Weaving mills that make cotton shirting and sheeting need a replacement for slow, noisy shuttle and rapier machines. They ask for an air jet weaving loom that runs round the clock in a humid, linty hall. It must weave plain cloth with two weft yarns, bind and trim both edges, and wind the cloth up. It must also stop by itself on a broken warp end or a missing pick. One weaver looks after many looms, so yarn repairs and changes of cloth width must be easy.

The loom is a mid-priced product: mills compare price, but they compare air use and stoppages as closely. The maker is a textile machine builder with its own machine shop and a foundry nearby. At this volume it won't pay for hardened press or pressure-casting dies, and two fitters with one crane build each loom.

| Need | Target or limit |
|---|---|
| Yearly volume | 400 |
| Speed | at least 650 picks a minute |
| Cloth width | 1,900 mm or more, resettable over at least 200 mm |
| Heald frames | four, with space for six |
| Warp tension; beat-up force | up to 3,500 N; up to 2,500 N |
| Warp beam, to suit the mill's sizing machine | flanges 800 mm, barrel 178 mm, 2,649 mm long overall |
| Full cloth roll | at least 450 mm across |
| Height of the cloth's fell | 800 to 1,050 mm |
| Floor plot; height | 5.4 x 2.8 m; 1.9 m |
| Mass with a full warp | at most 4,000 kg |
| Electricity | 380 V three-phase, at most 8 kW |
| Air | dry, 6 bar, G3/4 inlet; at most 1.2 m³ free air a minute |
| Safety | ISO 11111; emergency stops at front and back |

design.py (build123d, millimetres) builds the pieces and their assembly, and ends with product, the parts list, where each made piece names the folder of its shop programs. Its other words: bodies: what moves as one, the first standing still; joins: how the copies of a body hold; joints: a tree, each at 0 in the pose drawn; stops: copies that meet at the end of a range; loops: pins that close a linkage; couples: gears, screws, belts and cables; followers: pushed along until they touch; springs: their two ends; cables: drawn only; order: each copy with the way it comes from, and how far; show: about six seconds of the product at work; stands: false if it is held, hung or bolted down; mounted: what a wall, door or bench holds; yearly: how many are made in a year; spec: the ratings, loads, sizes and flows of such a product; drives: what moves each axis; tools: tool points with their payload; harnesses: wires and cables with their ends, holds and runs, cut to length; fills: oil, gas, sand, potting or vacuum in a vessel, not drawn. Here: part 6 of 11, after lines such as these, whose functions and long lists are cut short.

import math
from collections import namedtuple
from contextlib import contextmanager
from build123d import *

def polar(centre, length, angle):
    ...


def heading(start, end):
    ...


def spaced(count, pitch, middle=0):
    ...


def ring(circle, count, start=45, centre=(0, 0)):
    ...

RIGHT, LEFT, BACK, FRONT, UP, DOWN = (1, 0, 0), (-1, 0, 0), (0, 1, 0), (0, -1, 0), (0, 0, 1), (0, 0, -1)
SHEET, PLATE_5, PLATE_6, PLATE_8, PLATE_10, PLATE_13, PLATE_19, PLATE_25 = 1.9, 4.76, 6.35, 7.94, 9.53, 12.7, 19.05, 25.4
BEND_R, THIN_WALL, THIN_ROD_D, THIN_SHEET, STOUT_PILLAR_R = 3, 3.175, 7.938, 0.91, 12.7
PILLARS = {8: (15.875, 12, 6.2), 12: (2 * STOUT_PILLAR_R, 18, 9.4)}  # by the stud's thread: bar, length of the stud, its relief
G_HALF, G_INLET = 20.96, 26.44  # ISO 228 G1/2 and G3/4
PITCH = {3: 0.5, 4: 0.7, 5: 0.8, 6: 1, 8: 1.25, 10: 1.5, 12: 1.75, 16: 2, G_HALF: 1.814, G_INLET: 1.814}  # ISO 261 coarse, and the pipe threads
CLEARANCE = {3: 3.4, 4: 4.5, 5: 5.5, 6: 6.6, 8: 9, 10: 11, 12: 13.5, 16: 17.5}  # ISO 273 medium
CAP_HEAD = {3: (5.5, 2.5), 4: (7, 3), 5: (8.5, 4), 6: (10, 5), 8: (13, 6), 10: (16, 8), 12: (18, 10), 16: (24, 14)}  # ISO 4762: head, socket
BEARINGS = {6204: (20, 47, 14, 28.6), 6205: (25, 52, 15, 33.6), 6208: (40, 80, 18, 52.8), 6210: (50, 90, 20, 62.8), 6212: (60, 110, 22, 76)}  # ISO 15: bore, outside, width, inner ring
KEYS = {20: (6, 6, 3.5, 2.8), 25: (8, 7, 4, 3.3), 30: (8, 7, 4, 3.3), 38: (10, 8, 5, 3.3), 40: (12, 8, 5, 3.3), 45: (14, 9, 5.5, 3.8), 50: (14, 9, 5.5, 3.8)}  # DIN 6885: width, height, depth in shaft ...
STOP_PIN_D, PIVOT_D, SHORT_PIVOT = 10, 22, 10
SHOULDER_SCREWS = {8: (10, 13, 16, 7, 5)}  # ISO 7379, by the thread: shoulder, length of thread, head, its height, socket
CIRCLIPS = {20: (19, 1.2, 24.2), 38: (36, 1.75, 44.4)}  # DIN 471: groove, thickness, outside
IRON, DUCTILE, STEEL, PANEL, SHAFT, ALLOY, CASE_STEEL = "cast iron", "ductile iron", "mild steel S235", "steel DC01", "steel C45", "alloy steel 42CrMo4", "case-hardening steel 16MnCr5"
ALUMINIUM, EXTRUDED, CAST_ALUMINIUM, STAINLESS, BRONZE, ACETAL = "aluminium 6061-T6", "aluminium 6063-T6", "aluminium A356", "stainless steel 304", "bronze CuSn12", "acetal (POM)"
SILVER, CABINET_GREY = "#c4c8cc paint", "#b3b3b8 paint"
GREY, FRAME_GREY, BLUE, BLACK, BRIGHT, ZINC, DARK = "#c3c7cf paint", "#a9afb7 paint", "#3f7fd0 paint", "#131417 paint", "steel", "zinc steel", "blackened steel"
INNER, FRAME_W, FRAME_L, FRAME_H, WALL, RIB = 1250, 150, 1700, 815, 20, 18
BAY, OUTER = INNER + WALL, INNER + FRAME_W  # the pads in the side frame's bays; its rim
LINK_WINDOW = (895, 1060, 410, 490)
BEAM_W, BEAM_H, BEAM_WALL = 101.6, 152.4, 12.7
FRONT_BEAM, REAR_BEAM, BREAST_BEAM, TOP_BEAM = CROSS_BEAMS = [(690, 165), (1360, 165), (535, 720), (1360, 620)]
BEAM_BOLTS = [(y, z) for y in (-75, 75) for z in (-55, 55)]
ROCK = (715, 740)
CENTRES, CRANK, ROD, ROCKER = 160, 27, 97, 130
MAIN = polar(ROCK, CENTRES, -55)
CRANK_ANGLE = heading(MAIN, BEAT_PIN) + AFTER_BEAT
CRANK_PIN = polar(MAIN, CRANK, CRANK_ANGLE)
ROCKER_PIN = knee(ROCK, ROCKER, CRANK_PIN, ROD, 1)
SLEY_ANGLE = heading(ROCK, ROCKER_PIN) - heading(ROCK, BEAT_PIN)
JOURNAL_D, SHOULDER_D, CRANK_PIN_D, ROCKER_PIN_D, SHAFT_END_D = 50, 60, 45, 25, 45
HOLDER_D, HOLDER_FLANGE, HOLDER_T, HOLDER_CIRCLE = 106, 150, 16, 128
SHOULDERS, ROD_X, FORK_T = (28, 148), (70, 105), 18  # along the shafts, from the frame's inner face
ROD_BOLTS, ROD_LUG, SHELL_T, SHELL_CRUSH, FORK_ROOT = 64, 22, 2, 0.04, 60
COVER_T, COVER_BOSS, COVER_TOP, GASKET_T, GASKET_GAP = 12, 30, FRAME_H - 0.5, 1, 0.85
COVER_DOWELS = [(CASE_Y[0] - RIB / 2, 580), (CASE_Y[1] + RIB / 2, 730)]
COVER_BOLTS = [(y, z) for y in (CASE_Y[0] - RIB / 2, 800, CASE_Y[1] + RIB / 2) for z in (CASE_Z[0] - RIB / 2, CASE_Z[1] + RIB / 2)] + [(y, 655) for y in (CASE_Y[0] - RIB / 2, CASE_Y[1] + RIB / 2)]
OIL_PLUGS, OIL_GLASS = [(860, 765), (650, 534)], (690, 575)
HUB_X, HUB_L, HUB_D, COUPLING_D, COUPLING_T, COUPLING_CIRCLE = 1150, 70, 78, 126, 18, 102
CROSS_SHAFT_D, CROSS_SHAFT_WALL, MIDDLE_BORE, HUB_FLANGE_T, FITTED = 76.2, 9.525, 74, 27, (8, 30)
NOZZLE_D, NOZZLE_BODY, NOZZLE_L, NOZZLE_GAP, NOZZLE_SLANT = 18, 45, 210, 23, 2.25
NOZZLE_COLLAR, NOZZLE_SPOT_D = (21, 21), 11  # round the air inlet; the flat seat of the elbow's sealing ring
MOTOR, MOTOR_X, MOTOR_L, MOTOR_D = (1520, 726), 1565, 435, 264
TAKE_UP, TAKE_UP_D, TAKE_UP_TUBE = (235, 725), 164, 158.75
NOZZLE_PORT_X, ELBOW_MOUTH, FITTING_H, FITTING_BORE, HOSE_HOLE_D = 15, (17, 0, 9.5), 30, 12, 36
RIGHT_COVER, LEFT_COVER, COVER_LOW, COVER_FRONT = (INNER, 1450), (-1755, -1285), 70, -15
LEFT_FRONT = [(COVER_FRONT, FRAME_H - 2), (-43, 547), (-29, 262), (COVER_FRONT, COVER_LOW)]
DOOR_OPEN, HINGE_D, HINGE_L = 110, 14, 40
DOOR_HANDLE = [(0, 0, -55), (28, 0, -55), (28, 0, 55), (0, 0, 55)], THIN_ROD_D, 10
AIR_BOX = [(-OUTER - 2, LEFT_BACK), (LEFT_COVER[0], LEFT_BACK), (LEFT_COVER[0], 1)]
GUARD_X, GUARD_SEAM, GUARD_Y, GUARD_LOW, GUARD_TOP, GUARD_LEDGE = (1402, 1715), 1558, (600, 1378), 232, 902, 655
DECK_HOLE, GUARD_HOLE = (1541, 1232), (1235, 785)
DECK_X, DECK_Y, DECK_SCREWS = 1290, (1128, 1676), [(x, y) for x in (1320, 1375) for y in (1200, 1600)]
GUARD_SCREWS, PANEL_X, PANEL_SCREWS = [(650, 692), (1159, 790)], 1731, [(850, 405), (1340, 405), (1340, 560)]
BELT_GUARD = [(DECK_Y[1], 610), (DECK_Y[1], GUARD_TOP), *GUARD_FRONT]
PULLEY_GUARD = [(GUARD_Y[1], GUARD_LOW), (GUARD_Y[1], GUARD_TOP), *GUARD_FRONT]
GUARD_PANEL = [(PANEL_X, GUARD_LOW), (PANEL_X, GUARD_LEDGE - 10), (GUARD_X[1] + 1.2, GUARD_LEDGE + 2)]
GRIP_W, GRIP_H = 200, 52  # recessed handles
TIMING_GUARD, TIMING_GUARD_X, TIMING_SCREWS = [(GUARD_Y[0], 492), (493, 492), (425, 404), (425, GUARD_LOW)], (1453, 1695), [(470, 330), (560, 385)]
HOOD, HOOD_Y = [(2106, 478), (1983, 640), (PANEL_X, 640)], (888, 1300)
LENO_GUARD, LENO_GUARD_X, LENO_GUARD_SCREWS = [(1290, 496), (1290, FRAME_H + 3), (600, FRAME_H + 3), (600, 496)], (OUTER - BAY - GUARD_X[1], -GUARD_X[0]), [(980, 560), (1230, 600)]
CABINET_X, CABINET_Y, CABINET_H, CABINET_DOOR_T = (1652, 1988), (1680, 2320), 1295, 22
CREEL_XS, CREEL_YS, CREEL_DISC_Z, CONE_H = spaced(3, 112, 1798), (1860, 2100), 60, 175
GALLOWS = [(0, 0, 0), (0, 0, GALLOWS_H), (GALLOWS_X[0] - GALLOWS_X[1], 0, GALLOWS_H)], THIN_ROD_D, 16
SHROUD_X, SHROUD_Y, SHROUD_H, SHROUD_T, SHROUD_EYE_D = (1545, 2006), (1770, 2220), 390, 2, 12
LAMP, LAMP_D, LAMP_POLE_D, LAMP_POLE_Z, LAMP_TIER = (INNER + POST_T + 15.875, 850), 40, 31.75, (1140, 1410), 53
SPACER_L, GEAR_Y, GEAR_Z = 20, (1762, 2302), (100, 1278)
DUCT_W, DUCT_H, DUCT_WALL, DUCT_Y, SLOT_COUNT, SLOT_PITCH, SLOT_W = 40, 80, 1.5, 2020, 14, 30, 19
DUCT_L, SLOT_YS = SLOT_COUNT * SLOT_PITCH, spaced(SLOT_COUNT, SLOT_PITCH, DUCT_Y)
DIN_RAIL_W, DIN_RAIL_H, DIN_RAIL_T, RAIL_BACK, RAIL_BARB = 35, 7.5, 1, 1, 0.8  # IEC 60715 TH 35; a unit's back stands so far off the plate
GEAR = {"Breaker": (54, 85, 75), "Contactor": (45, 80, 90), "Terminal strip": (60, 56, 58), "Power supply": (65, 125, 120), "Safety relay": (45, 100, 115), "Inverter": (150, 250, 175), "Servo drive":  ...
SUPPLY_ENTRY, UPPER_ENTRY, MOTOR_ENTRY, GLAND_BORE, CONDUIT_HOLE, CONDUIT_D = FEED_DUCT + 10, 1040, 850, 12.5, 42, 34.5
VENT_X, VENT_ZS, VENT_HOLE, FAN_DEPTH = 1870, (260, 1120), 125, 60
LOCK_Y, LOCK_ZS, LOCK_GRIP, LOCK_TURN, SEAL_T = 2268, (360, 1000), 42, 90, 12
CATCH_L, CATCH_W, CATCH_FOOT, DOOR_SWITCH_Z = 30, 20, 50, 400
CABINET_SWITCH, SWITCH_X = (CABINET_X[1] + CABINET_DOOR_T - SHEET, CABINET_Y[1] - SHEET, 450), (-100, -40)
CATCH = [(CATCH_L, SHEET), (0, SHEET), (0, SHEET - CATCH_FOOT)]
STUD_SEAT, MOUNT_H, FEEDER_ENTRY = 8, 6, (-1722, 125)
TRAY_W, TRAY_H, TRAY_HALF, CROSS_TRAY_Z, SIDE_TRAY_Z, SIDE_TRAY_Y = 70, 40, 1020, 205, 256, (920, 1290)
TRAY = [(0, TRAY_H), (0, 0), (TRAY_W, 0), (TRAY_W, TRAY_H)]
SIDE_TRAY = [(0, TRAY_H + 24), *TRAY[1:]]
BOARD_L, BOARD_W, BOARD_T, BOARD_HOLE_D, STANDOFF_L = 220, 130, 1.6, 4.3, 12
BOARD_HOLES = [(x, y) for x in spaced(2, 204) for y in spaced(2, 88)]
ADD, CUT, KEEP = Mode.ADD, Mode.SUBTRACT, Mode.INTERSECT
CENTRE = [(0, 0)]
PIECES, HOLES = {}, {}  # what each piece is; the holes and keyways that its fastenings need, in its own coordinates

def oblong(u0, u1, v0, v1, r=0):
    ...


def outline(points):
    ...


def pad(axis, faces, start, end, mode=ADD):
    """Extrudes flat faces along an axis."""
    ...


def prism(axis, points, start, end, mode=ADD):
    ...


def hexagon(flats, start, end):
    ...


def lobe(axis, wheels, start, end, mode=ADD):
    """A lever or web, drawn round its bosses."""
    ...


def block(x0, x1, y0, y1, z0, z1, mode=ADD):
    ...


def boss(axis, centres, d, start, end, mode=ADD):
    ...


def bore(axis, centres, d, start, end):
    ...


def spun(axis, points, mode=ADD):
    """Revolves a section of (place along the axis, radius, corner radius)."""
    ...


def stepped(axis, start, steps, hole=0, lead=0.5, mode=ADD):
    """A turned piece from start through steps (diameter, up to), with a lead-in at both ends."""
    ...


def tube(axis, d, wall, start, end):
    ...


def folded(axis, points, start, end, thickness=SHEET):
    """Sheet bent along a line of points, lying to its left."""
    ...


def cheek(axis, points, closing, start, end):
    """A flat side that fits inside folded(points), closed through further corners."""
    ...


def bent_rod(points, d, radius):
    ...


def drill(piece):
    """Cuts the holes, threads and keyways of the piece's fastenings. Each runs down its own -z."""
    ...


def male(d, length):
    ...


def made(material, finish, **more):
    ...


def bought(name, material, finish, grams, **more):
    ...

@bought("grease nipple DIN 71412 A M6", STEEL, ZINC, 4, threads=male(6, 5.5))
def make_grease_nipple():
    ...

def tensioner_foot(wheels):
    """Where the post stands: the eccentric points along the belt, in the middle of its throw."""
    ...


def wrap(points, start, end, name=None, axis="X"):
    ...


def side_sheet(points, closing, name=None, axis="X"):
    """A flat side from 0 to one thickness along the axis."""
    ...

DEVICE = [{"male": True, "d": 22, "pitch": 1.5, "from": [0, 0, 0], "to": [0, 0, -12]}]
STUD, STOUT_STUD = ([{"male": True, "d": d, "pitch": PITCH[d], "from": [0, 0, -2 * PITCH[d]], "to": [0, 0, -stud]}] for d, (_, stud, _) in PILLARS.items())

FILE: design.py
def stud_thread(name):
    return PIECES[name]["threads"][0]["d"]


def pillar(length, name):
    bar, stud, relief = PILLARS[d := stud_thread(name)]
    with BuildPart() as part:
        stepped("Z", -stud, [(d, -2 * PITCH[d]), (relief, 0), (bar, length)], lead=0.8)
        drill(name)
    return part.part


@made(SHAFT, ZINC, threads=STUD)
def make_cover_pillar():
    return pillar(RIGHT_COVER[1] - SHEET - BAY, "Cover pillar")


@made(STEEL, ZINC, threads=STOUT_STUD)
def make_air_box_pillar():
    return pillar(-LEFT_COVER[0] - SHEET - BAY, "Air box pillar")


@made(STEEL, ZINC, threads=STUD)
def make_deck_pillar():
    return pillar(GUARD_TOP - SHEET - FRAME_H, "Deck pillar")


@made(SHAFT, ZINC, threads=STUD)
def make_front_guard_pillar():
    return pillar(GUARD_X[1] - SHEET - OUTER - COVER_T, "Front guard pillar")


@made(SHAFT, ZINC, threads=STUD)
def make_rear_guard_pillar():
    return pillar(GUARD_X[1] - SHEET - OUTER, "Rear guard pillar")


@made(STEEL, ZINC, threads=STOUT_STUD)
def make_panel_pillar():
    return pillar(PANEL_X - SHEET - BAY, "Panel pillar")


@made(STEEL, ZINC, threads=STOUT_STUD)
def make_timing_guard_pillar():
    return pillar(TIMING_GUARD_X[1] - SHEET - BAY, "Timing guard pillar")


@made(PANEL, GREY)
def make_air_box():
    """Outer side and back of the left cover."""
    return wrap(AIR_BOX, COVER_LOW, FRAME_H, "Air box", "Z")


@made(PANEL, GREY)
def make_air_door():
    return wrap(LEFT_FRONT, *LEFT_COVER)


@made(PANEL, GREY)
def make_air_door_side():
    return side_sheet(LEFT_FRONT, [(0, COVER_LOW), (0, LEFT_FRONT[0][1])])


@made(STEEL, GREY)
def make_air_door_handle():
    return bent_rod(*DOOR_HANDLE)


HINGE = "weld-on hinge 14 x 80 with stop at 110 degrees"
HINGE_LUG = 60


def hinge_sector(start, end):
    return [(0, 0), *(polar((0, 0), HINGE_D, start + (end - start) * k / 3) for k in range(4))]


@bought(HINGE, STEEL, GREY, 60)
def make_hinge_pin_half():
    """Its leaf points to +y, and lies on the face that is half its diameter toward +x."""
    with BuildPart() as part:
        boss("Z", CENTRE, HINGE_D, -HINGE_L, 5)
        prism("Z", hinge_sector(-DOOR_OPEN, HINGE_LUG), 0, 5, CUT)
        boss("Z", CENTRE, 7, 0, 30)
        block(2, HINGE_D / 2, 2, 24, -HINGE_L, -1)
    return part.part


@bought(HINGE, STEEL, GREY, 50)
def make_hinge_socket_half():
    with BuildPart() as part:
        boss("Z", CENTRE, HINGE_D, 0, HINGE_L)
        prism("Z", hinge_sector(HINGE_LUG, 360), 0, 5.2, CUT)
        block(2, HINGE_D / 2, -14, -2, 6, HINGE_L)
        bore("Z", CENTRE, 7.1, 0, 32)
    return part.part


@made(PANEL, GREY)
def make_belt_guard():
    """The fixed half of the drive guard, with the deck over the side frame."""
    with BuildPart() as part:
        folded("X", BELT_GUARD, DECK_X, GUARD_SEAM - 1)
        block(DECK_X, GUARD_X[0], 0, DECK_Y[0], 0, GUARD_TOP, CUT)
        block(DECK_X, GUARD_X[0], DECK_Y[1] - 8, DECK_Y[1], 0, GUARD_TOP, CUT)
        bore("Z", [DECK_HOLE], 10, GUARD_TOP - SHEET, GUARD_TOP)
        drill("Belt guard")
    return part.part


@made(PANEL, GREY)
def make_belt_guard_side():
    with BuildPart() as part:
        prism("X", oblong(GUARD_Y[1] + 2, DECK_Y[1] - SHEET, 610, GUARD_TOP - SHEET, BEND_R), 0, SHEET)
        lobe("X", [(*MOTOR, 44), (MOTOR[0], 500, 44)], 0, SHEET, CUT)
    return part.part


@made(PANEL, GREY)
def make_pulley_guard():
    with BuildPart() as part:
        folded("X", PULLEY_GUARD, GUARD_SEAM, GUARD_X[1])
        block(GUARD_SEAM, TIMING_GUARD_X[1] - 4, GUARD_Y[0], GUARD_Y[0] + 5, 0, TIMING_GUARD[0][1] - 4, CUT)
    return part.part


GRIPS = {"upper": Pos(GUARD_X[1], 918, 742), "lower": Pos(PANEL_X, 770, 478), "front": Pos(1575, TIMING_GUARD[-1][0], 352) * Rot(0, 0, -90)}


def grip_hole(place):
    add(place * Box(20, GRIP_W - 16, GRIP_H - 12, mode=Mode.PRIVATE), mode=CUT)


@made(PANEL, GREY)
def make_pulley_guard_side():
    with BuildPart() as part:
        cheek("X", PULLEY_GUARD, [(GUARD_Y[0] + 12, GUARD_LOW), (GUARD_Y[0] + 12, GUARD_LEDGE - 15), (GUARD_Y[1] - 12, GUARD_LEDGE - 15), (GUARD_Y[1] - 12, GUARD_LOW)], GUARD_X[1] - SHEET, GUARD_X[1])
        grip_hole(GRIPS["upper"])
        bore("X", [GUARD_HOLE], 12, GUARD_X[1] - SHEET, GUARD_X[1])
        drill("Pulley guard side")
    return part.part


@made(PANEL, GREY)
def make_guard_panel():
    with BuildPart() as part:
        folded("Y", GUARD_PANEL, *GUARD_Y)
        block(GUARD_X[1], PANEL_X, LINK_WINDOW[0], LINK_WINDOW[1], 0, 545, CUT)
        grip_hole(GRIPS["lower"])
        drill("Guard panel")
    return part.part


@made(PANEL, GREY)
def make_guard_panel_edge():
    with BuildPart() as part:
        prism("Y", [(GUARD_X[1], GUARD_LOW), (PANEL_X - SHEET, GUARD_LOW), (PANEL_X - SHEET, GUARD_LEDGE - 13), (GUARD_X[1], GUARD_LEDGE - 1)], 0, SHEET)
    return part.part


@bought("recessed snap-in handle 200 x 52", "ABS", "black plastic", 60)
def make_recessed_handle():
    with BuildPart() as part:
        prism("X", oblong(-GRIP_W / 2, GRIP_W / 2, -GRIP_H / 2, GRIP_H / 2, 10), 0, 2.5)
        block(-16, 0, 8 - GRIP_W / 2, GRIP_W / 2 - 8, 6 - GRIP_H / 2, GRIP_H / 2 - 6)
        for z in spaced(2, GRIP_H - 12):  # barbs catch behind the sheet
            prism("Y", [(-SHEET - 0.1, z), (-SHEET - 0.1, z + math.copysign(0.5, z)), (-8, z)], -30, 30)
        prism("X", oblong(11 - GRIP_W / 2, GRIP_W / 2 - 11, 9 - GRIP_H / 2, GRIP_H / 2 - 9, 6), -14, 2.5, CUT)
    return part.part


@made(PANEL, GREY)
def make_timing_guard():
    with BuildPart() as part:
        folded("X", TIMING_GUARD, *TIMING_GUARD_X)
        grip_hole(GRIPS["front"])
    return part.part


@made(PANEL, GREY)
def make_timing_guard_side():
    return side_sheet(TIMING_GUARD, [(GUARD_Y[0], GUARD_LOW)], "Timing guard side")


@made(PANEL, GREY)
def make_lever_hood():
    return wrap(HOOD, *HOOD_Y, axis="Y")


@made(PANEL, GREY)
def make_lever_hood_side():
    return side_sheet(HOOD, [(PANEL_X, 372), (1765, 390), (1996, 478)], axis="Y")


@made(PANEL, GREY)
def make_leno_guard():
    return wrap(LENO_GUARD, *LENO_GUARD_X)


LENO_GUARD_SIDE = [(LENO_GUARD_X[0], LENO_GUARD[1][1] - SHEET), *((x, LENO_GUARD[0][1]) for x in LENO_GUARD_X)]


@made(PANEL, GREY)
def make_leno_guard_side():
    """Folded in to shut the guard's bottom."""
    with BuildPart() as part:
        folded("Y", LENO_GUARD_SIDE, LENO_GUARD[-1][0], LENO_GUARD[0][0])
        with BuildPart(mode=KEEP):
            cheek("X", LENO_GUARD, [], *LENO_GUARD_X)
        prism("Z", oblong(*spaced(2, 70, LENO_GUARD_X[1]), 670, 750, 8), 0, FRAME_H, CUT)  # the encoder's lead leaves here
        drill("Leno guard side")
    return part.part


# ---- Pieces: cabinet, bobbin stand and lamp
CABINET = [(CABINET_X[1], CABINET_Y[1]), (CABINET_X[0], CABINET_Y[1]), (CABINET_X[0], CABINET_Y[0]), (CABINET_X[1], CABINET_Y[0])]
PLINTH, PLINTH_TOE, DOOR_LOW = 80, 32, 44
CABINET_FLOOR = [(CABINET_X[1] + PLINTH_TOE, SHEET), (CABINET_X[1], SHEET), (CABINET_X[1], PLINTH), (CABINET_X[0] + SHEET + BEND_R, PLINTH)]


@made(PANEL, CABINET_GREY)
def make_cabinet_shell():
    with BuildPart() as part:
        folded("Z", CABINET, 0, CABINET_H)
        for z in VENT_ZS:
            prism("Y", oblong(*spaced(2, VENT_HOLE, VENT_X), *spaced(2, VENT_HOLE, z)), CABINET_Y[1] - SHEET, CABINET_Y[1], CUT)
        drill("Cabinet shell")
    return part.part


@made(PANEL, CABINET_GREY)
def make_cabinet_roof():
    return side_sheet(CABINET, [], axis="Z")


@made(PANEL, CABINET_GREY)
def make_cabinet_floor():
    """Its toe takes two anchor bolts."""
    with BuildPart() as part:
        folded("Y", CABINET_FLOOR, CABINET_Y[0] + SHEET, CABINET_Y[1] - SHEET)
        bore("Z", [(CABINET_X[1] + PLINTH_TOE - 14, y) for y in spaced(2, 460, sum(CABINET_Y) / 2)], CLEARANCE[10], 0, SHEET)
    return part.part


CABINET_DOOR = [(CABINET_X[1] + 1, CABINET_Y[0]), (CABINET_X[1] + CABINET_DOOR_T, CABINET_Y[0]), (CABINET_X[1] + CABINET_DOOR_T, CABINET_Y[1]), (CABINET_X[1] + 1, CABINET_Y[1])]


@made(PANEL, BLUE)
def make_cabinet_door():
    return wrap(CABINET_DOOR, DOOR_LOW, CABINET_H, "Cabinet door", "Z")


@made(PANEL, BLUE)
def make_cabinet_door_edge():
    return side_sheet(CABINET_DOOR, [], axis="Z")


@made(STEEL, ZINC)
def make_mounting_plate():
    with BuildPart() as part:
        prism("X", oblong(*GEAR_Y, *GEAR_Z, 8), 0, PLATE_5)
        drill("Mounting plate")
    return part.part


@made(STEEL, CABINET_GREY)
def make_plate_spacer():
    with BuildPart() as part:
        stepped("X", 0, [(38.1, SPACER_L)])
        drill("Plate spacer")
    return part.part


@bought("DIN rail TH 35 x 7.5, 420 long", "galvanised steel DX51D", ZINC, 145)
def make_din_rail():
    half = [(0, 13.5), (DIN_RAIL_H - DIN_RAIL_T, 13.5), (DIN_RAIL_H - DIN_RAIL_T, DIN_RAIL_W / 2), (DIN_RAIL_H, DIN_RAIL_W / 2), (DIN_RAIL_H, 12.5), (DIN_RAIL_T, 12.5)]
    with BuildPart() as part:
        prism("Y", half + [(x, -z) for x, z in half[::-1]], -DUCT_L / 2, DUCT_L / 2)
        drill("Din rail")
    return part.part


@bought("slotted wiring duct 40 x 80, 420 long", "PVC", "#8d9196 plastic", 130)
def make_wiring_duct():
    with BuildPart() as part:
        block(0, DUCT_H, -DUCT_L / 2, DUCT_L / 2, -DUCT_W / 2, DUCT_W / 2)
        block(DUCT_WALL, DUCT_H - DUCT_WALL, -DUCT_L, DUCT_L, DUCT_WALL - DUCT_W / 2, DUCT_W / 2 - DUCT_WALL, CUT)
        block(DUCT_WALL, DUCT_H, -DUCT_L, DUCT_L, 8 - DUCT_W / 2, DUCT_W / 2 - 8, CUT)
        pad("Z", [outline(oblong(8, DUCT_H - 8, y - SLOT_W / 2, y + SLOT_W / 2, 2)) for y in spaced(SLOT_COUNT, SLOT_PITCH)], -DUCT_W, DUCT_W, CUT)
        drill("Wiring duct")
    return part.part


def gear_case(name, back=0):
    """Wires enter its top and bottom faces."""
    width, height, depth = GEAR[name]
    prism("Y", [(back, -height / 2), (depth - 18, -height / 2), (depth - 18, 16 - height / 2), (depth, 16 - height / 2, 2), (depth, height / 2 - 16, 2), (depth - 18, height / 2 - 16), (depth - 18, height / 2), (back, height / 2)], -width / 2, width / 2)


def drive_unit(name):
    """Screwed on by a flange above and below."""
    width, height, _ = GEAR[name]
    with BuildPart() as part:
        block(0, 4, -width / 2, width / 2, -height / 2 - 14, height / 2 + 14)
        gear_case(name)
        pad("Z", [outline(oblong(4, 20, y - 2, y + 2)) for y in spaced(width // 8 - 1, 8)], -height, height, CUT)  # air ways of the heat sink
        drill(name)
    return part.part


def rail_unit(name):
    """Its two claws snap behind the lips of a DIN rail."""
    width, lip = GEAR[name][0], DIN_RAIL_H - DIN_RAIL_T
    with BuildPart() as part:
        gear_case(name, RAIL_BACK)
        block(0, DIN_RAIL_H, -width, width, -DIN_RAIL_W / 2, DIN_RAIL_W / 2, CUT)
        for up in (-1, 1):
            edge = up * DIN_RAIL_W / 2
            prism("Y", [(RAIL_BACK, edge), (lip - 3, edge - up * RAIL_BARB), (lip - 0.1, edge - up * RAIL_BARB), (lip - 0.1, edge)], -width / 2, width / 2)
            block(0, 20, -width, width, edge + up * 1.5, edge + up * 3, CUT)
            block(DIN_RAIL_H, 20, -width, width, edge - up, edge, CUT)
    return part.part


@bought("servo drive 1 kW, 380 V", "PC-ABS", "#2b2d31 plastic", 2200)
def make_servo_drive():
    return drive_unit("Servo drive")


@bought("frequency inverter 5.5 kW, 380 V", "PC-ABS", "#2b2d31 plastic", 4200)
def make_inverter():
    return drive_unit("Inverter")


@bought("power supply 380 V to 24 V 10 A", ALUMINIUM, "aluminium", 1100)
def make_power_supply():
    return rail_unit("Power supply")


@bought("contactor 18 A, three poles and a mirror contact, coil 24 V", "PA6", "#d8d8d2 plastic", 380)
def make_contactor():
    return rail_unit("Contactor")


@bought("circuit breaker C16, three poles", "PA6", "white plastic", 350)
def make_breaker():
    return rail_unit("Breaker")


@bought("safety relay 24 V, two channels, three contacts", "PA6", "#e8c51c plastic", 260)
def make_safety_relay():
    return rail_unit("Safety relay")


@bought("terminal block with end clamps, ten ways of 6 mm2, six of them earthed to the rail", "PA6", "#9a9da1 plastic", 170)
def make_terminal_strip():
    return rail_unit("Terminal strip")


ISOLATOR_NAME, ISOLATOR_HALF, ISOLATOR_DEPTH = "lockable rotary isolator switch 25 A, three poles, for a 22 hole", 25, 52


@bought(ISOLATOR_NAME, "PA6", "#9a9da1 plastic", 110, threads=[{"male": False, "d": 22, "pitch": 1.5, "from": [0, 0, -SHEET], "to": [0, 0, -16]}])
def make_isolator_body():
    with BuildPart() as part:
        prism("Z", oblong(-ISOLATOR_HALF, ISOLATOR_HALF, -ISOLATOR_HALF, ISOLATOR_HALF, 3), -ISOLATOR_DEPTH, -SHEET)
        bore("Z", CENTRE, 22, -16, 0)
    return part.part


@bought(ISOLATOR_NAME, "PA6", "black plastic", 25, threads=DEVICE)
def make_isolator():
    with BuildPart() as part:
        stepped("Z", -12, [(22, 0)], lead=0)
        prism("Z", oblong(-18, 18, -18, 18, 3), 0, 6)
        prism("Z", oblong(-15, 15, -4, 4, 3), 6, 22)
    return part.part


@bought("cable gland for a 22 hole", "PA6", "black plastic", 20, threads=DEVICE)
def make_cabinet_gland():
    with BuildPart() as part:
        stepped("Z", -12, [(22, 0), (42, 6), (32, 24)], GLAND_BORE)
    return part.part


@bought("push-in conduit gland 29 for a 42 hole", "TPE", "black plastic", 25)
def make_conduit_gland():
    with BuildPart() as part:
        stepped("Z", -28, [(CONDUIT_HOLE, 0), (CONDUIT_HOLE + 10, 3)], CONDUIT_D, 1)
    return part.part


def vent():
    """A louvred filter frame that snaps into a square hole."""
    half = VENT_HOLE / 2
    prism("Y", oblong(-74, 74, -74, 74, 5), 0, 6)
    block(-half, half, -20, 0, -half, half)
    for z in (-half, half):
        prism("X", [(-SHEET - 0.1, z), (-SHEET - 0.1, z + math.copysign(0.5, z)), (-8, z)], -30, 30)
    block(2 - half, half - 2, -20, 2, 2 - half, half - 2, CUT)
    pad("Y", [outline(oblong(-56, 56, z - 3, z + 3)) for z in spaced(11, 10)], 0, 6, CUT)


@bought("outlet filter 148, IP54, snap-in", "ABS V0", "#b3b3b8 plastic", 140)
def make_outlet_filter():
    with BuildPart() as part:
        vent()
    return part.part


@bought("filter fan 148 with finger guard, 24 V 7 W, 100 m3/h, IP54, snap-in", "ABS V0", "#b3b3b8 plastic", 480)
def make_filter_fan():
    half = VENT_HOLE / 2 - 1
    with BuildPart() as part:
        vent()
        block(-half, half, -FAN_DEPTH, -20, -half, half)
        bore("Y", CENTRE, 116, 2 - FAN_DEPTH, -20)
        boss("Y", CENTRE, 44, 2 - FAN_DEPTH, -24)
        pad("Y", [Rot(0, 0, angle) * outline(oblong(26, 56, -2.5, 2.5)) for angle in range(0, 360, 15)], -FAN_DEPTH, 2 - FAN_DEPTH, CUT)
    return part.part


@bought("self-adhesive door seal, EPDM foam, made up as a frame", "foam", "black rubber", 210)
def make_door_seal():
    """Stuck inside the cabinet's mouth. Its lip is 32 deep when free, and is drawn as the door squeezes it, to 22."""
    inside = lambda by: oblong(CABINET_Y[0] + SHEET + by, CABINET_Y[1] - SHEET - by, PLINTH + by, CABINET_H - SHEET - by)
    mouth, door = CABINET_X[1] - 2, CABINET_X[1] + CABINET_DOOR_T - SHEET
    with BuildPart() as part:
        prism("X", inside(0), mouth - 12, mouth)
        prism("X", inside(3), mouth, door)
        prism("X", inside(SEAL_T), mouth - 12, door, CUT)
    return part.part


LOCK, LOCK_LUG = "weld-on quarter-turn cam lock with square key and detent", 60


@bought(LOCK, STEEL, BLUE, 60)
def make_lock_housing():
    with BuildPart() as part:
        stepped("Z", -26, [(20, -8), (30, -SHEET), (22, 0)], 12.1)
        bore("Z", CENTRE, 18.1, -6, 0)
        prism("Z", hinge_sector(0, LOCK_TURN + LOCK_LUG), -26, -22, CUT)
    return part.part


@bought(LOCK, STEEL, ZINC, 50)
def make_lock_cam():
    """Its tongue points to +x."""
    with BuildPart() as part:
        stepped("Z", -LOCK_GRIP, [(18, -22.2)], lead=0)
        prism("Z", hinge_sector(LOCK_LUG, 360), -26.1, -22, CUT)
        stepped("Z", -LOCK_GRIP, [(12, -6), (18, 0)], lead=0)
        block(-4, 4, -4, 4, -5, 0, CUT)
        lobe("Z", [(0, 0, 9), (25, 0, 8)], -LOCK_GRIP - 4, -LOCK_GRIP)
    return part.part


@made(PANEL, GREY)
def make_catch_plate():
    """The keeper of a cabinet lock, and the air door's tongue."""
    with BuildPart() as part:
        folded("Y", CATCH, -CATCH_W / 2, CATCH_W / 2)
        bore("Z", [(CATCH_L - 8, 0)], CLEARANCE[6], 0, SHEET)
    return part.part


@bought("tongue interlock switch 24 V, 2 NC, with 30 N ball latch", "PA6-GF30", "#dd2430 plastic", 95)
def make_door_switch():
    """Origin: on the side frame's rim."""
    with BuildPart() as part:
        prism("X", oblong(-22, 28, -70, 20, 3), -24, 0)
        block(-13.5 - SHEET / 2, SHEET / 2 - 10.5, -22, 0, -CATCH_W / 2 - 3, CATCH_W / 2 + 3, CUT)
        drill("Door switch")
    return part.part


@bought("cabinet door switch 24 V with plunger, two contacts", "PA6-GF30", "#2b2d31 plastic", 70)
def make_cabinet_switch():
    """Origin: where the back wall meets the shut door, which holds the plunger in."""
    with BuildPart() as part:
        prism("Y", oblong(*SWITCH_X, -15, 15, 3), -36, 0)
        boss("X", [(-24, 0)], 14, SWITCH_X[1], -14)
        boss("X", [(-24, 0)], 8, -14, 0)
        drill("Cabinet switch")
    return part.part


@bought("earthing boss for welding, with stud M6, washer and nut", STEEL, "copper", 14)
def make_earth_stud():
    with BuildPart() as part:
        stepped("Z", 0, [(34, 2), (14, STUD_SEAT), (6, STUD_SEAT + 10)])
        hexagon(10, STUD_SEAT + 1.5, STUD_SEAT + 6.7)
    return part.part


@bought("push mount for cable ties, for a 6.6 hole", "PA6", "black plastic", 1)
def make_tie_mount():
    """The cable lies along x."""
    with BuildPart() as part:
        prism("Z", oblong(-8, 8, -5, 5, 1), 0, MOUNT_H)
        block(-3, 3, -5, 5, 1.5, MOUNT_H - 2, CUT)
        stepped("Z", -7, [(CLEARANCE[6], 0.5)])
    return part.part


@made(PANEL, FRAME_GREY)
def make_cross_tray():
    return wrap(TRAY, -TRAY_HALF, TRAY_HALF, "Cross tray")


@made(PANEL, FRAME_GREY)
def make_side_tray():
    return wrap(SIDE_TRAY, *spaced(2, SIDE_TRAY_Y[1] - SIDE_TRAY_Y[0]), "Side tray")


@bought("self-clinching standoff M4 x 12", STEEL, ZINC, 4)
def make_board_standoff():
    with BuildPart() as part:
        stepped("Z", -SHEET, [(CLEARANCE[6] + 0.08, 0), (8, STANDOFF_L)], lead=0.2)
        drill("Board standoff")
    return part.part


def bare_board():
    with BuildPart() as part:
        with BuildSketch():
            RectangleRounded(BOARD_L, BOARD_W, 3)
            with Locations(*BOARD_HOLES):
                Circle(BOARD_HOLE_D / 2, mode=CUT)
        extrude(amount=BOARD_T)
    return part.part


@made("FR4", "green plastic")
def make_control_board():
    """Runs the loom: it reads the load cells, feelers, drop wires and right console, works brake, right cutter and lamps, and commands the drives by CAN."""
    return bare_board()


@made("FR4", "green plastic")
def make_valve_board():
    """Times twelve valves, the feeders' pins and the left cutter from the shaft encoder, and reads the left console."""
    return bare_board()


@bought("grommet 6 for a 12 hole", "rubber EPDM", "black rubber", 1.5)
def make_hose_grommet():
    with BuildPart() as part:
        stepped("Z", -SHEET - 3, [(16, -SHEET), (12, 0), (18, 4)], 6)
    return part.part


@bought("whip aerial on a magnet foot", "ceramic ferrite magnet", "black plastic", 60)
def make_aerial():
    with BuildPart() as part:
        stepped("Z", 0, [(30, 8), (12, 30), (7, 85), (3, 120), (8, 150), (3, 295)], lead=0.4)
    return part.part


@made(STEEL, GREY)
def make_creel_base():
    with BuildPart() as part:
        prism("Z", oblong(CABINET_X[0] - 30, CABINET_X[1], SHROUD_Y[0] - 6, SHROUD_Y[1] + 6, 20), 0, PLATE_6)
        drill("Creel base")
    return part.part


@made(STEEL, ZINC)
def make_creel_peg():
    with BuildPart() as part:
        stepped("Z", -PLATE_6, [(10.03, 0), (12, CREEL_DISC_Z - 4), (25, CREEL_DISC_Z), (12, CREEL_DISC_Z + 150)])
    return part.part


@bought("cone of catch-cord yarn", "fabric", "#f3f1ec paint", 700, prop=True)
def make_catch_cord_cone():
    with BuildPart() as part:
        spun("Z", [(0, 6.1), (0, 54, 6), (CONE_H, 44, 8), (CONE_H, 14), (CONE_H + 18, 13), (CONE_H + 18, 6.1)])
    return part.part


@made(STEEL, SILVER)
def make_creel_gallows():
    """Carries the guide eyes over a row of cones."""
    return bent_rod(*GALLOWS)


@made(PANEL, "#4a423e paint")
def make_creel_guide():
    with BuildPart() as part:
        prism("Y", [(-7, 0), (-7, -55, 6), (7, -55, 6), (7, 0)], -SHEET / 2, SHEET / 2)
        bore("Y", [(0, -47)], 6, -SHEET, SHEET)
    return part.part


def shroud_form(inset):
    """The shroud's shape, so far inside its outer face; it goes on below the rim."""
    (left, right), low = SHROUD_X, -10
    with BuildPart(mode=Mode.PRIVATE) as form:
        prism("Y", [(left + 96 + inset, low), (right - 19 - inset, low), (right - inset, 160, 200), (right - inset, SHROUD_H - inset, 40 - inset), (left + inset, SHROUD_H - 25 - inset, 40 - inset), (left + 8 + inset, 190, 200)], SHROUD_Y[0] + inset, SHROUD_Y[1] - inset)
        fillet([e for e in form.edges() if e.center().Z > 1 and abs((e @ 0).Y - (e @ 1).Y) < 1], 30 - inset)
    return form.part


@made("PVC", "clear")
def make_creel_shroud():
    """Keeps fly off the catch-cord cones; it bellies toward the loom, where the cords leave."""
    with BuildPart() as part:
        add(shroud_form(0))
        add(shroud_form(SHROUD_T), mode=CUT)
        split(bisect_by=Plane.XY)
        bore("X", [(y, 300) for y in spaced(3, 60, sum(SHROUD_Y) / 2)], SHROUD_EYE_D, SHROUD_X[0] - 10, SHROUD_X[0] + 40)
    return part.part


@made(STEEL, GREY)
def make_lamp_pole():
    with BuildPart() as part:
        tube("Z", LAMP_POLE_D, THIN_WALL, 0, LAMP_POLE_Z[1] - LAMP_POLE_Z[0])
        drill("Lamp pole")
    return part.part


TOWER = "signal tower 40, four colours, 24 V"


@bought(TOWER, "PC", "#3a3d42 plastic", 90)
def make_lamp_base():
    with BuildPart() as part:
        stepped("Z", -20, [(LAMP_POLE_D - 6.35, 0), (LAMP_D + 2, 22)], 17)
    return part.part


def lamp_tier(height=LAMP_TIER):
    with BuildPart() as part:
        stepped("Z", 0, [(LAMP_D, height)], lead=1)
    return part.part


@bought(TOWER, "PC", "#c9cfd0 plastic", 50)
def make_lamp_body():
    return lamp_tier(42)


@bought(TOWER, "PC", "#5cc274 plastic", 50)
def make_green_lamp():
    return lamp_tier()


@bought(TOWER, "PC", "#d9ad55 plastic", 50)
def make_amber_lamp():
    return lamp_tier()


@bought(TOWER, "PC", "#4f86c6 plastic", 50)
def make_blue_lamp():
    return lamp_tier()


@bought(TOWER, "PC", "#d95a70 plastic", 50)
def make_red_lamp():
    return lamp_tier()


# ---- Fitting. Each call places copies and notes their body, their joins and their step in the order of assembly.
# Screws on pieces that turn or shake are set with threadlocker. Flanges and through holes of the oil cases get sealant, and the cam cover a bead of it
PLACES, PLACE_OF, BODY_OF, JOINS, STEPS = {}, {}, {}, [], [[]]
JOINTS, LOOPS, COUPLES, FOLLOWERS, STOPS, SPRINGS, DRIVES = [], [], [], [], [], [], []
SIDES = {"left": -1, "right": 1}
STANDARDS = {"Hex bolt": "ISO4017", "Cap screw": "ISO4762", "Button screw": "ISO7380", "Set screw": "ISO4026"}
HERE = Location()


def on(x, centre=(0, 0), turn=0, side=1):
    """A place on a shaft across the loom; on the left side (-1) x is counted leftward and the piece is turned end for end."""
    return Pos(side * x, *centre) * Rot(turn, 0, 0) * Rot(0, 90 - 90 * side, 0)


def aim(point, way):
    return Location(Plane(point, z_dir=way))


def spot(place, *point):
    return [round(v, 4) + 0 for v in (place * Pos(*(point or (0, 0, 0)))).position]


def along(place, way):
    return [round(v, 6) + 0 for v in (place * Pos(*way)).position - place.position]


def copy_of(piece, place, body):
    PLACES.setdefault(piece, []).append(place)
    copy = f"{piece}-{len(PLACES[piece])}"
    PLACE_OF[copy], BODY_OF[copy] = place, body
    return copy


def put(copies, way=UP, travel=None):
    """A step of the order: way is where the copies come from, or a list of moves from their place outward."""
    if not STEPS[-1]:
        how = {}
    elif isinstance(way, str):
        how = {"in_place": way}
    elif isinstance(way[0], (tuple, list)):
        how = {"path": [list(move) for move in way]}
    else:
        how = {"from": list(way), "travel": travel or 60}
    STEPS[-1].append({"put": copies, **how})


def fit(piece, place=HERE, way=UP, travel=None, body=None, **joins):
    """Puts one copy in. joins: weld=copy, press=copy and so on; it then belongs to that copy's body."""
    mates = [(mate, kind) for kind, some in joins.items() for mate in ([some] if isinstance(some, str) else some)]
    copy = copy_of(piece, place, body or (BODY_OF[mates[0][0]] if mates else "frame"))
    JOINS.extend([copy, mate, kind] for mate, kind in mates)
    put([copy], way, travel)
    return copy


@contextmanager
def group(name, way=UP, travel=None, hinged=None, axis=DOWN, angle=90):
    """What is fitted inside is built aside, and then put in as one. A door is hung open and swung shut, and a gear is rolled into mesh, about the place where it is hinged."""
    STEPS.append([])
    yield
    steps = STEPS.pop()
    put([f"@{name}"], way, travel)
    if hinged:
        STEPS[-1][-1]["turn"] = {"at": spot(hinged), "axis": axis, "angle": angle}
    STEPS[-1].insert(-1, {"group": name, "steps": steps})


def cut(copy, kind, place, *sizes):
    """Notes a hole for the copy's piece; place is in the loom's frame."""
    local = PLACE_OF[copy].inverse() * place
    middle = spot(local, 0, 0, (sizes[1] - sizes[2]) / 2) if kind == "hole" else spot(local)
    HOLES.setdefault(copy.rpartition("-")[0], {})[(kind, sizes[0], *(round(v + 0.001, 1) for v in middle))] = (kind, local, sizes)


def screw(name, seats, way, through, into, grip, frame=HERE, sunk=0, singly=False, then=(), faced=False):
    """Screws with their heads at seats, facing way: they pass grip mm of the copies in through, into a thread. sunk: depth of the counterbore; then: further moves on their way out; faced: on a spot face."""
    kind, size = name.rsplit(" M", 1)
    d, length = map(int, size.split("x"))
    PIECES.setdefault(name, {"bought": f"{STANDARDS[kind]} M{size}"} if kind in STANDARDS else {"bought": f"hexagon flange bolt DIN 6921 M{size}", "material": "bolt steel 23MnB4", "finish": ZINC, "threads": male(d, length)})
    through, copies, travel = [through] if isinstance(through, str) else through, [], length + sunk + 2
    for seat in seats:
        place = frame * aim(seat, way)
        copies.append(copy_of(name, place, BODY_OF[into]))
        for copy in through:
            cut(copy, "hole", place, CLEARANCE[d], 0, grip)
        if sunk:
            cut(through[0], "hole", place, math.floor(CAP_HEAD[d][0] + 1), sunk, 0)
        if faced:
            cut((through or [into])[0], "hole", place, 2 * d + 4 if kind == "Hex bolt" else CAP_HEAD[d][0] + 2, 10, 0)
        cut(into, "thread", place * Pos(0, 0, -grip), d, 0.5, length - grip + 2 * PITCH[d])
    for some in [[copy] for copy in copies] if singly else [copies]:
        put(some, [along(frame, Vector(way) * travel), *then] if then else along(frame, way), travel)
    return copies


def fitted_screw(d, length, place, through, into, grip, then=()):
    """A shoulder screw down the z of place. Its ground shoulder crosses the joint in a reamed hole, and so locates both pieces."""
    name, (shoulder, thread, *_) = f"Fitted screw M{d}x{length}", SHOULDER_SCREWS[d]
    PIECES.setdefault(name, {"bought": f"socket shoulder screw ISO 7379 {shoulder} x {length}, thread M{d}", "material": ALLOY, "finish": DARK, "threads": [{**male(d, length + thread)[0], "from": [0, 0, -length]}]})
    for copy in through:
        cut(copy, "hole", place, shoulder if copy == through[0] else CLEARANCE[shoulder], 0, grip)
    cut(into, "hole", place * Pos(0, 0, -grip), shoulder, 0, length - grip + 1.5)
    cut(into, "thread", place * Pos(0, 0, -length - 1.5), d, 0.5, thread + 2 * PITCH[d])
    put([copy_of(name, place, BODY_OF[into])], [along(place, (0, 0, length + thread + 2)), *then])


def nut(d, place, travel=25):
    PIECES.setdefault(f"Nut M{d}", {"bought": f"ISO4032 M{d}"})
    return fit(f"Nut M{d}", place, along(place, UP), travel)


def circlip(d, place, shaft, travel):
    """Spread, slid down the z of place, and let into its groove."""
    PIECES.setdefault(f"Circlip {d}", {"bought": f"circlip DIN 471 {d} x {CIRCLIPS[d][1]}", "material": "spring steel", "finish": DARK, "flexible": True})
    return fit(f"Circlip {d}", place, along(place, UP), travel, snap=shaft)


def grease_nipple(into, place):
    cut(into, "thread", place, 6, 0.5, 8)
    fit("Grease nipple", place, along(place, UP), 15)


def set_screw(hub, place, shaft_d, hub_d, d=8, length=None):
    """A set screw that comes down the z of place onto the shaft."""
    length = length or d
    name = f"Set screw M{d}x{length}"
    PIECES.setdefault(name, {"bought": f"ISO4026 M{d}x{length}"})
    wall = (hub_d - shaft_d) / 2
    cut(hub, "thread", place * Pos(0, 0, hub_d / 2), d, 0.5, wall + 2)
    return fit(name, place * Pos(0, 0, shaft_d / 2 + length), along(place, UP), wall + length, BODY_OF[hub])


def key(shaft, place, d, length, shoulder=0, slide=0):
    """A parallel key on the +y side of a shaft that lies along the x of place; returns the keyway for its hubs. shoulder: height of one that its seat runs into; slide: how far the key can be moved along its seat."""
    width, height, in_shaft, in_hub = KEYS[round(d)]
    name, seat = f"Key {width}x{height}x{length}", place * Rot(-90, 0, 0) * Pos(0, 0, d / 2)
    PIECES.setdefault(name, {"bought": f"parallel key DIN 6885 A {width}x{height}x{length}", "material": SHAFT, "finish": BRIGHT})
    cut(shaft, "keyseat", seat * Pos(0, 0, shoulder), width - 0.02, length + slide, in_shaft + shoulder)  # P9
    fit(name, seat * Pos(0, 0, -in_shaft), along(seat, UP), 2 * height, press=shaft)
    return "keyway", seat * Pos(0, 0, in_hub), width + 0.04, 400, height


def keyed(piece, place, shaft, d, key_at, key_length, screw_at, hub_d, way=RIGHT, travel=100, slide=0):
    """A hub on a shaft along the x of place, with its key and set screw."""
    keyway = key(shaft, place * Pos(key_at, 0, 0), d, key_length, slide=slide)
    hub = fit(piece, place, along(place, way), travel, BODY_OF[shaft])
    cut(hub, *keyway)
    set_screw(hub, place * Pos(screw_at, 0, 0) * Rot(180 * (along(place, UP)[2] < 0), 0, 0), d, hub_d)
    return hub


def unit(parts, place, way=UP, travel=None):
    """The parts of one bought unit, as {piece: body}, put in together."""
    copies = [copy_of(piece, place, body) for piece, body in parts.items()]
    put(copies, way, travel)
    return copies


def bearing(number, place, inner_body, outer_body="frame", travel=None):
    """A ball bearing that stands on place and comes down its z; returns both rings."""
    rings = {f"Bearing inner {number}": inner_body, f"Bearing outer {number}": outer_body}
    PIECES.update({name: {"bought": f"BEARING {number}"} for name in rings})
    return unit(rings, place, along(place, UP), travel)


def seat_rings(rings, shaft, housing):
    JOINS.extend([[rings[0], shaft, "press"], [rings[1], housing, "press"]])


def dowel(into, point, way, length, depth, d=STOP_PIN_D, locates=None, then=()):
    name, place = f"Dowel {d}x{length}", aim(point, way)
    PIECES.setdefault(name, {"bought": f"ISO2338 {d}x{length}"})
    cut(into, "hole", place, d - 0.02, 0.5, depth + 1)
    if locates:
        cut(locates, "hole", place, d + 0.01, length, 0)
    return fit(name, place * Pos(0, 0, -depth), [tuple(Vector(way) * length), *then] if then else way, length, press=into)


def stop_place(pivot, nose, angle, sense):
    """Where a stop pin stands so that a lever's round nose (u, v, r) meets it at angle, turning in that sense."""
    arm = math.dist(pivot, nose[:2])
    return polar(pivot, arm, heading(pivot, nose) + angle + sense * 2 * math.degrees(math.asin((nose[2] + STOP_PIN_D / 2) / 2 / arm)))


def hinge(name, at, axis=RIGHT, base="frame", **more):
    JOINTS.append({"name": name, "type": "hinge", "on": base, "moves": name, "at": list(at), "axis": list(axis), **more})


def couple(follows, drive, between, **how):
    COUPLES.append({"follows": follows, "drive": drive, "between": between, **how})


def stop(joint, at, *between):
    STOPS.append({"joint": joint, "at": at, "between": list(between)})


def fit_belt(name, size, wheels, x, width, side, drive, pulley):
    """A timing belt with its tensioner, which stands on a post from the side frame; returns the belt."""
    body, out, foot = f"{name} tensioner", (side, 0, 0), tensioner_foot(wheels)
    post = fit(f"{name.capitalize()} tensioner post", on(BAY, foot, 0, side), out, 160)
    if size == "Wide":
        screw("Hex bolt M16x45", [(side * INNER, *foot)], (-side, 0, 0), FRAMES[side], post, WALL)
    else:
        cut(FRAMES[side], "thread", aim((side * BAY, *foot), out), 16, 0.5, WALL)
    hub, roller = unit({f"{size} tensioner hub": "frame", f"{size} tensioner roller": body}, on(x, wheels[1][:2], heading(wheels[0], wheels[2]), side), out)
    screw("Hex bolt M12x75" if size == "Wide" else "Cap screw M12x45", [(side * (x + width + 4), *foot)], out, [], post, width + 8)
    band = fit(f"{name.capitalize()} belt", Pos(min(side * x, side * (x + width)), 0, 0), "wound")
    hinge(body, (side * x, *wheels[1][:2]))
    couple(body, drive, [roller, pulley], belt=band, crossed=True)
    return band

def fit_side_frame(name, side):
    """A side frame with its crank case complete."""
    out, inward = (side, 0, 0), (-side, 0, 0)
    frame = fit(f"Side frame {name}", Pos(side * INNER, 0, 0))
    inner = {}
    for centre, body in ((MAIN, "main shaft"), (ROCK, "sley"), (TAKE_UP, "take-up")):
        with group(f"{body} holder {name}", inward):
            holder = fit("Bearing holder", on(INNER, centre, 0, side))
            inner[body] = bearing(6210, aim((side * (INNER + SHOULDERS[0] - BEARINGS[6210][2]), *centre), out), body), holder
        screw("Cap screw M10x35", [(side * (INNER - HOLDER_T), *p) for p in ring(HOLDER_CIRCLE, 4, 45, centre)], inward, holder, frame, HOLDER_T)
    with group(f"crank {name}", out, 300):
        crank = fit(f"Crankshaft {name}", on(INNER, MAIN, CRANK_ANGLE, side), body="main shaft")
        place, body = on(INNER + sum(ROD_X) / 2, CRANK_PIN, heading(CRANK_PIN, ROCKER_PIN), side), f"rod {name}"
        shells = [fit("Big end shell", place * Rot(turn, 0, 0), along(place, way), 80, body) for turn, way in ((0, BACK), (180, FRONT))]
        with group(body, along(place, BACK), 80):
            rod = fit("Connecting rod", place, body=body)
            fit("Small end bush", place * Pos(0, ROD, 0), out, press=rod)
        cap = fit("Rod cap", place, along(place, FRONT), 80, body)
        for z in spaced(2, ROD_BOLTS):
            seat = place * aim((0, -ROD_LUG, z), FRONT)
            cut(cap, "hole", seat, SHOULDER_SCREWS[FITTED[0]][2] + 1, 10, 0)
            fitted_screw(*FITTED, seat, [cap], rod, ROD_LUG)
        rocker = fit("Rocker", on(INNER, ROCK, heading(ROCK, ROCKER_PIN), side), along(place, BACK), 80, "sley")
        fit("Rocker pin", on(INNER, ROCKER_PIN, 0, side), out, 100, press=rocker)
    hinge(body, spot(place), base="main shaft")
    LOOPS.append({"between": [body, "sley"], "at": spot(place, 0, ROD, 0), "axis": RIGHT})
    fit("Case gasket", Pos(side * (OUTER + GASKET_GAP / 2), 0, 0), out, 320)
    with group(f"case cover {name}", out, 320):
        cover = fit(f"Case cover {name}", Pos(side * OUTER, 0, 0))
        for centre, shaft in ((MAIN, crank), (ROCK, rocker)):
            seat_rings(bearing(6210, aim((side * (INNER + SHOULDERS[1] + BEARINGS[6210][2]), *centre), inward), BODY_OF[shaft]), shaft, cover)
        fit_port("Oil glass", cover, aim((side * (OUTER + COVER_T), *OIL_GLASS), out), COVER_T, G_INLET)
    for point in COVER_DOWELS:
        dowel(frame, (side * OUTER, *point), out, 28, 16, locates=cover)
    screw("Cap screw M8x25", [(side * (OUTER + COVER_T), *p) for p in COVER_BOLTS], out, cover, frame, COVER_T, faced=True)
    filler, drain = ((side * (OUTER + COVER_T), *p) for p in OIL_PLUGS)
    fit_port("Drain plug", cover, aim(drain, out), COVER_T, 12)
    fit_port("Breather plug", cover, aim(filler, out), COVER_T, 12)
    fit("Shaft seal", on(-OUTER - COVER_BOSS, MAIN, 0, -side), out, 300, press=cover)
    for centre, shaft, turn in ((MAIN, crank, CRANK_ANGLE), (ROCK, rocker, heading(ROCK, ROCKER_PIN))):
        rings, holder = inner[BODY_OF[shaft]]
        seat_rings(rings, shaft, holder)
        fit("Shaft seal", on(INNER - HOLDER_T, centre, 0, side), inward, 120, press=holder)
        place = on(HUB_X, centre, turn, side)
        keyway = key(shaft, place * Pos(HUB_L / 2, 0, 0), JOURNAL_D, 56)
        cut(fit("Coupling hub", place, inward, 100, press=shaft), *keyway)
    seat_rings(inner["take-up"][0], f"Take up journal {name}-1", inner["take-up"][1])


FRAMES = {-1: "Side frame left-1", 1: "Side frame right-1"}


def fit_frame():
    """The left frame, what spans between the frames, and then the right frame."""
    with group("side frame left"):
        fit_side_frame("left", -1)
    plates = []
    for k, (piece, centre) in enumerate(zip(("Bottom beam", "Bottom beam", "Breast beam", "Top beam"), CROSS_BEAMS)):
        if centre == BREAST_BEAM:
            fit_bell_cranks()
        with group(f"cross beam {k + 1}", RIGHT, 200):
            beam = fit(piece, on(0, centre))
            plates.append({side: fit("Beam plate", on(INNER, centre, 0, side), (side, 0, 0), weld=beam) for side in (-1, 1)})
            if piece == "Bottom beam":
                fit("Cross tray", Pos(0, centre[0] + BEAM_W / 2, CROSS_TRAY_Z), BACK, weld=beam)
            if centre == REAR_BEAM:
                fit("Earth stud", Pos(TRAY_HALF + 80, centre[0], centre[1] + BEAM_H / 2), weld=beam)
        screw("Hex bolt M16x35", [(-PLATE_19, *p) for p in BEAM_BOLTS], LEFT, plates[-1][-1], FRAMES[-1], PLATE_19, on(INNER, centre, 0, -1))
    fit_take_up_roll()
    fit_leno_shaft()
    with group("side frame right", RIGHT, 500):
        fit_side_frame("right", 1)
    for pair, centre in zip(plates, CROSS_BEAMS):
        screw("Hex bolt M16x35", [(-PLATE_19, *p) for p in BEAM_BOLTS], LEFT, pair[1], FRAMES[1], PLATE_19, on(INNER, centre))
        if centre in (BREAST_BEAM, REAR_BEAM):  # these two keep the frames' bores in line
            for side, plate in pair.items():
                for y, _ in BEAM_BOLTS[::2]:
                    dowel(FRAMES[side], (side * INNER, centre[0] + y, centre[1]), (-side, 0, 0), 35, 16, 12, plate, [(-side * 15, 0, 0), (0, 0, 200)])
    place = Pos(0, FRONT_BEAM[0] - BEAM_W / 2, 0)
    screw("Hex bolt M12x35", [(x, -18, FRONT_BEAM[1] + 10) for x in spaced(2, 64)], FRONT, fit("Centre foot", place, FRONT, 120), "Bottom beam-1", 18, place, faced=True)
    hinge("main shaft", (0, *MAIN))
    hinge("sley", (0, *ROCK))


def fit_cross_shaft(centre, turn, body):
    shaft = fit("Cross shaft", on(0, centre, turn), body=body)
    return shaft, {side: fit("Shaft flange", on(HUB_X - SHEET * (side > 0), centre, turn, side), (side, 0, 0), weld=shaft) for side in (-1, 1)}


def screw_flanges(flanges, hubs, centre, turn):
    """Fitted screws centre the shaft, time one side to the other, and carry the reversing torque in shear."""
    shim = fit("Coupling shim", on(HUB_X, centre, turn), BACK, 140, BODY_OF[flanges[1]])
    for side, hub, shims in ((1, hubs[1], [shim]), (-1, hubs[0], [])):
        grip = COUPLING_T + SHEET * len(shims)
        for y, z in ring(COUPLING_CIRCLE, 4, 45 + turn, centre):
            under = [(0, 0, centre[1] - COUPLING_CIRCLE / 2 - 5 - z), (0, 250, 0)] * (z < centre[1])
            fitted_screw(*FITTED, aim((side * (HUB_X - grip), y, z), (-side, 0, 0)), [flanges[side], *shims], f"Coupling hub-{hub}", grip, under)


def fit_nozzle(place, holder, swivel):
    """swivel: the way that the air elbow points, in degrees up from the tube."""
    cut(holder, "hole", place * aim((0, 0, 0), LEFT), NOZZLE_D, 0, NOZZLE_BODY + 5)
    with group(f"nozzle {len(PLACES.get('Nozzle body', [])) + 1}", along(place, LEFT), NOZZLE_L + 10):
        body = fit("Nozzle body", place, press=holder)
        fit("Nozzle tube", place, along(place, RIGHT), press=body)
        fit("Nozzle needle", place, along(place, LEFT), press=body)
        port = place * Pos(NOZZLE_PORT_X, -NOZZLE_D / 2, 0) * Rot(90, 0, 0)
        cut(body, "hole", port, NOZZLE_SPOT_D, 3, 0)
        fit_port("Elbow fitting", body, port * Rot(0, 0, swivel), 6, 6)


SLEY_PLACE = on(0, ROCK, SLEY_ANGLE)
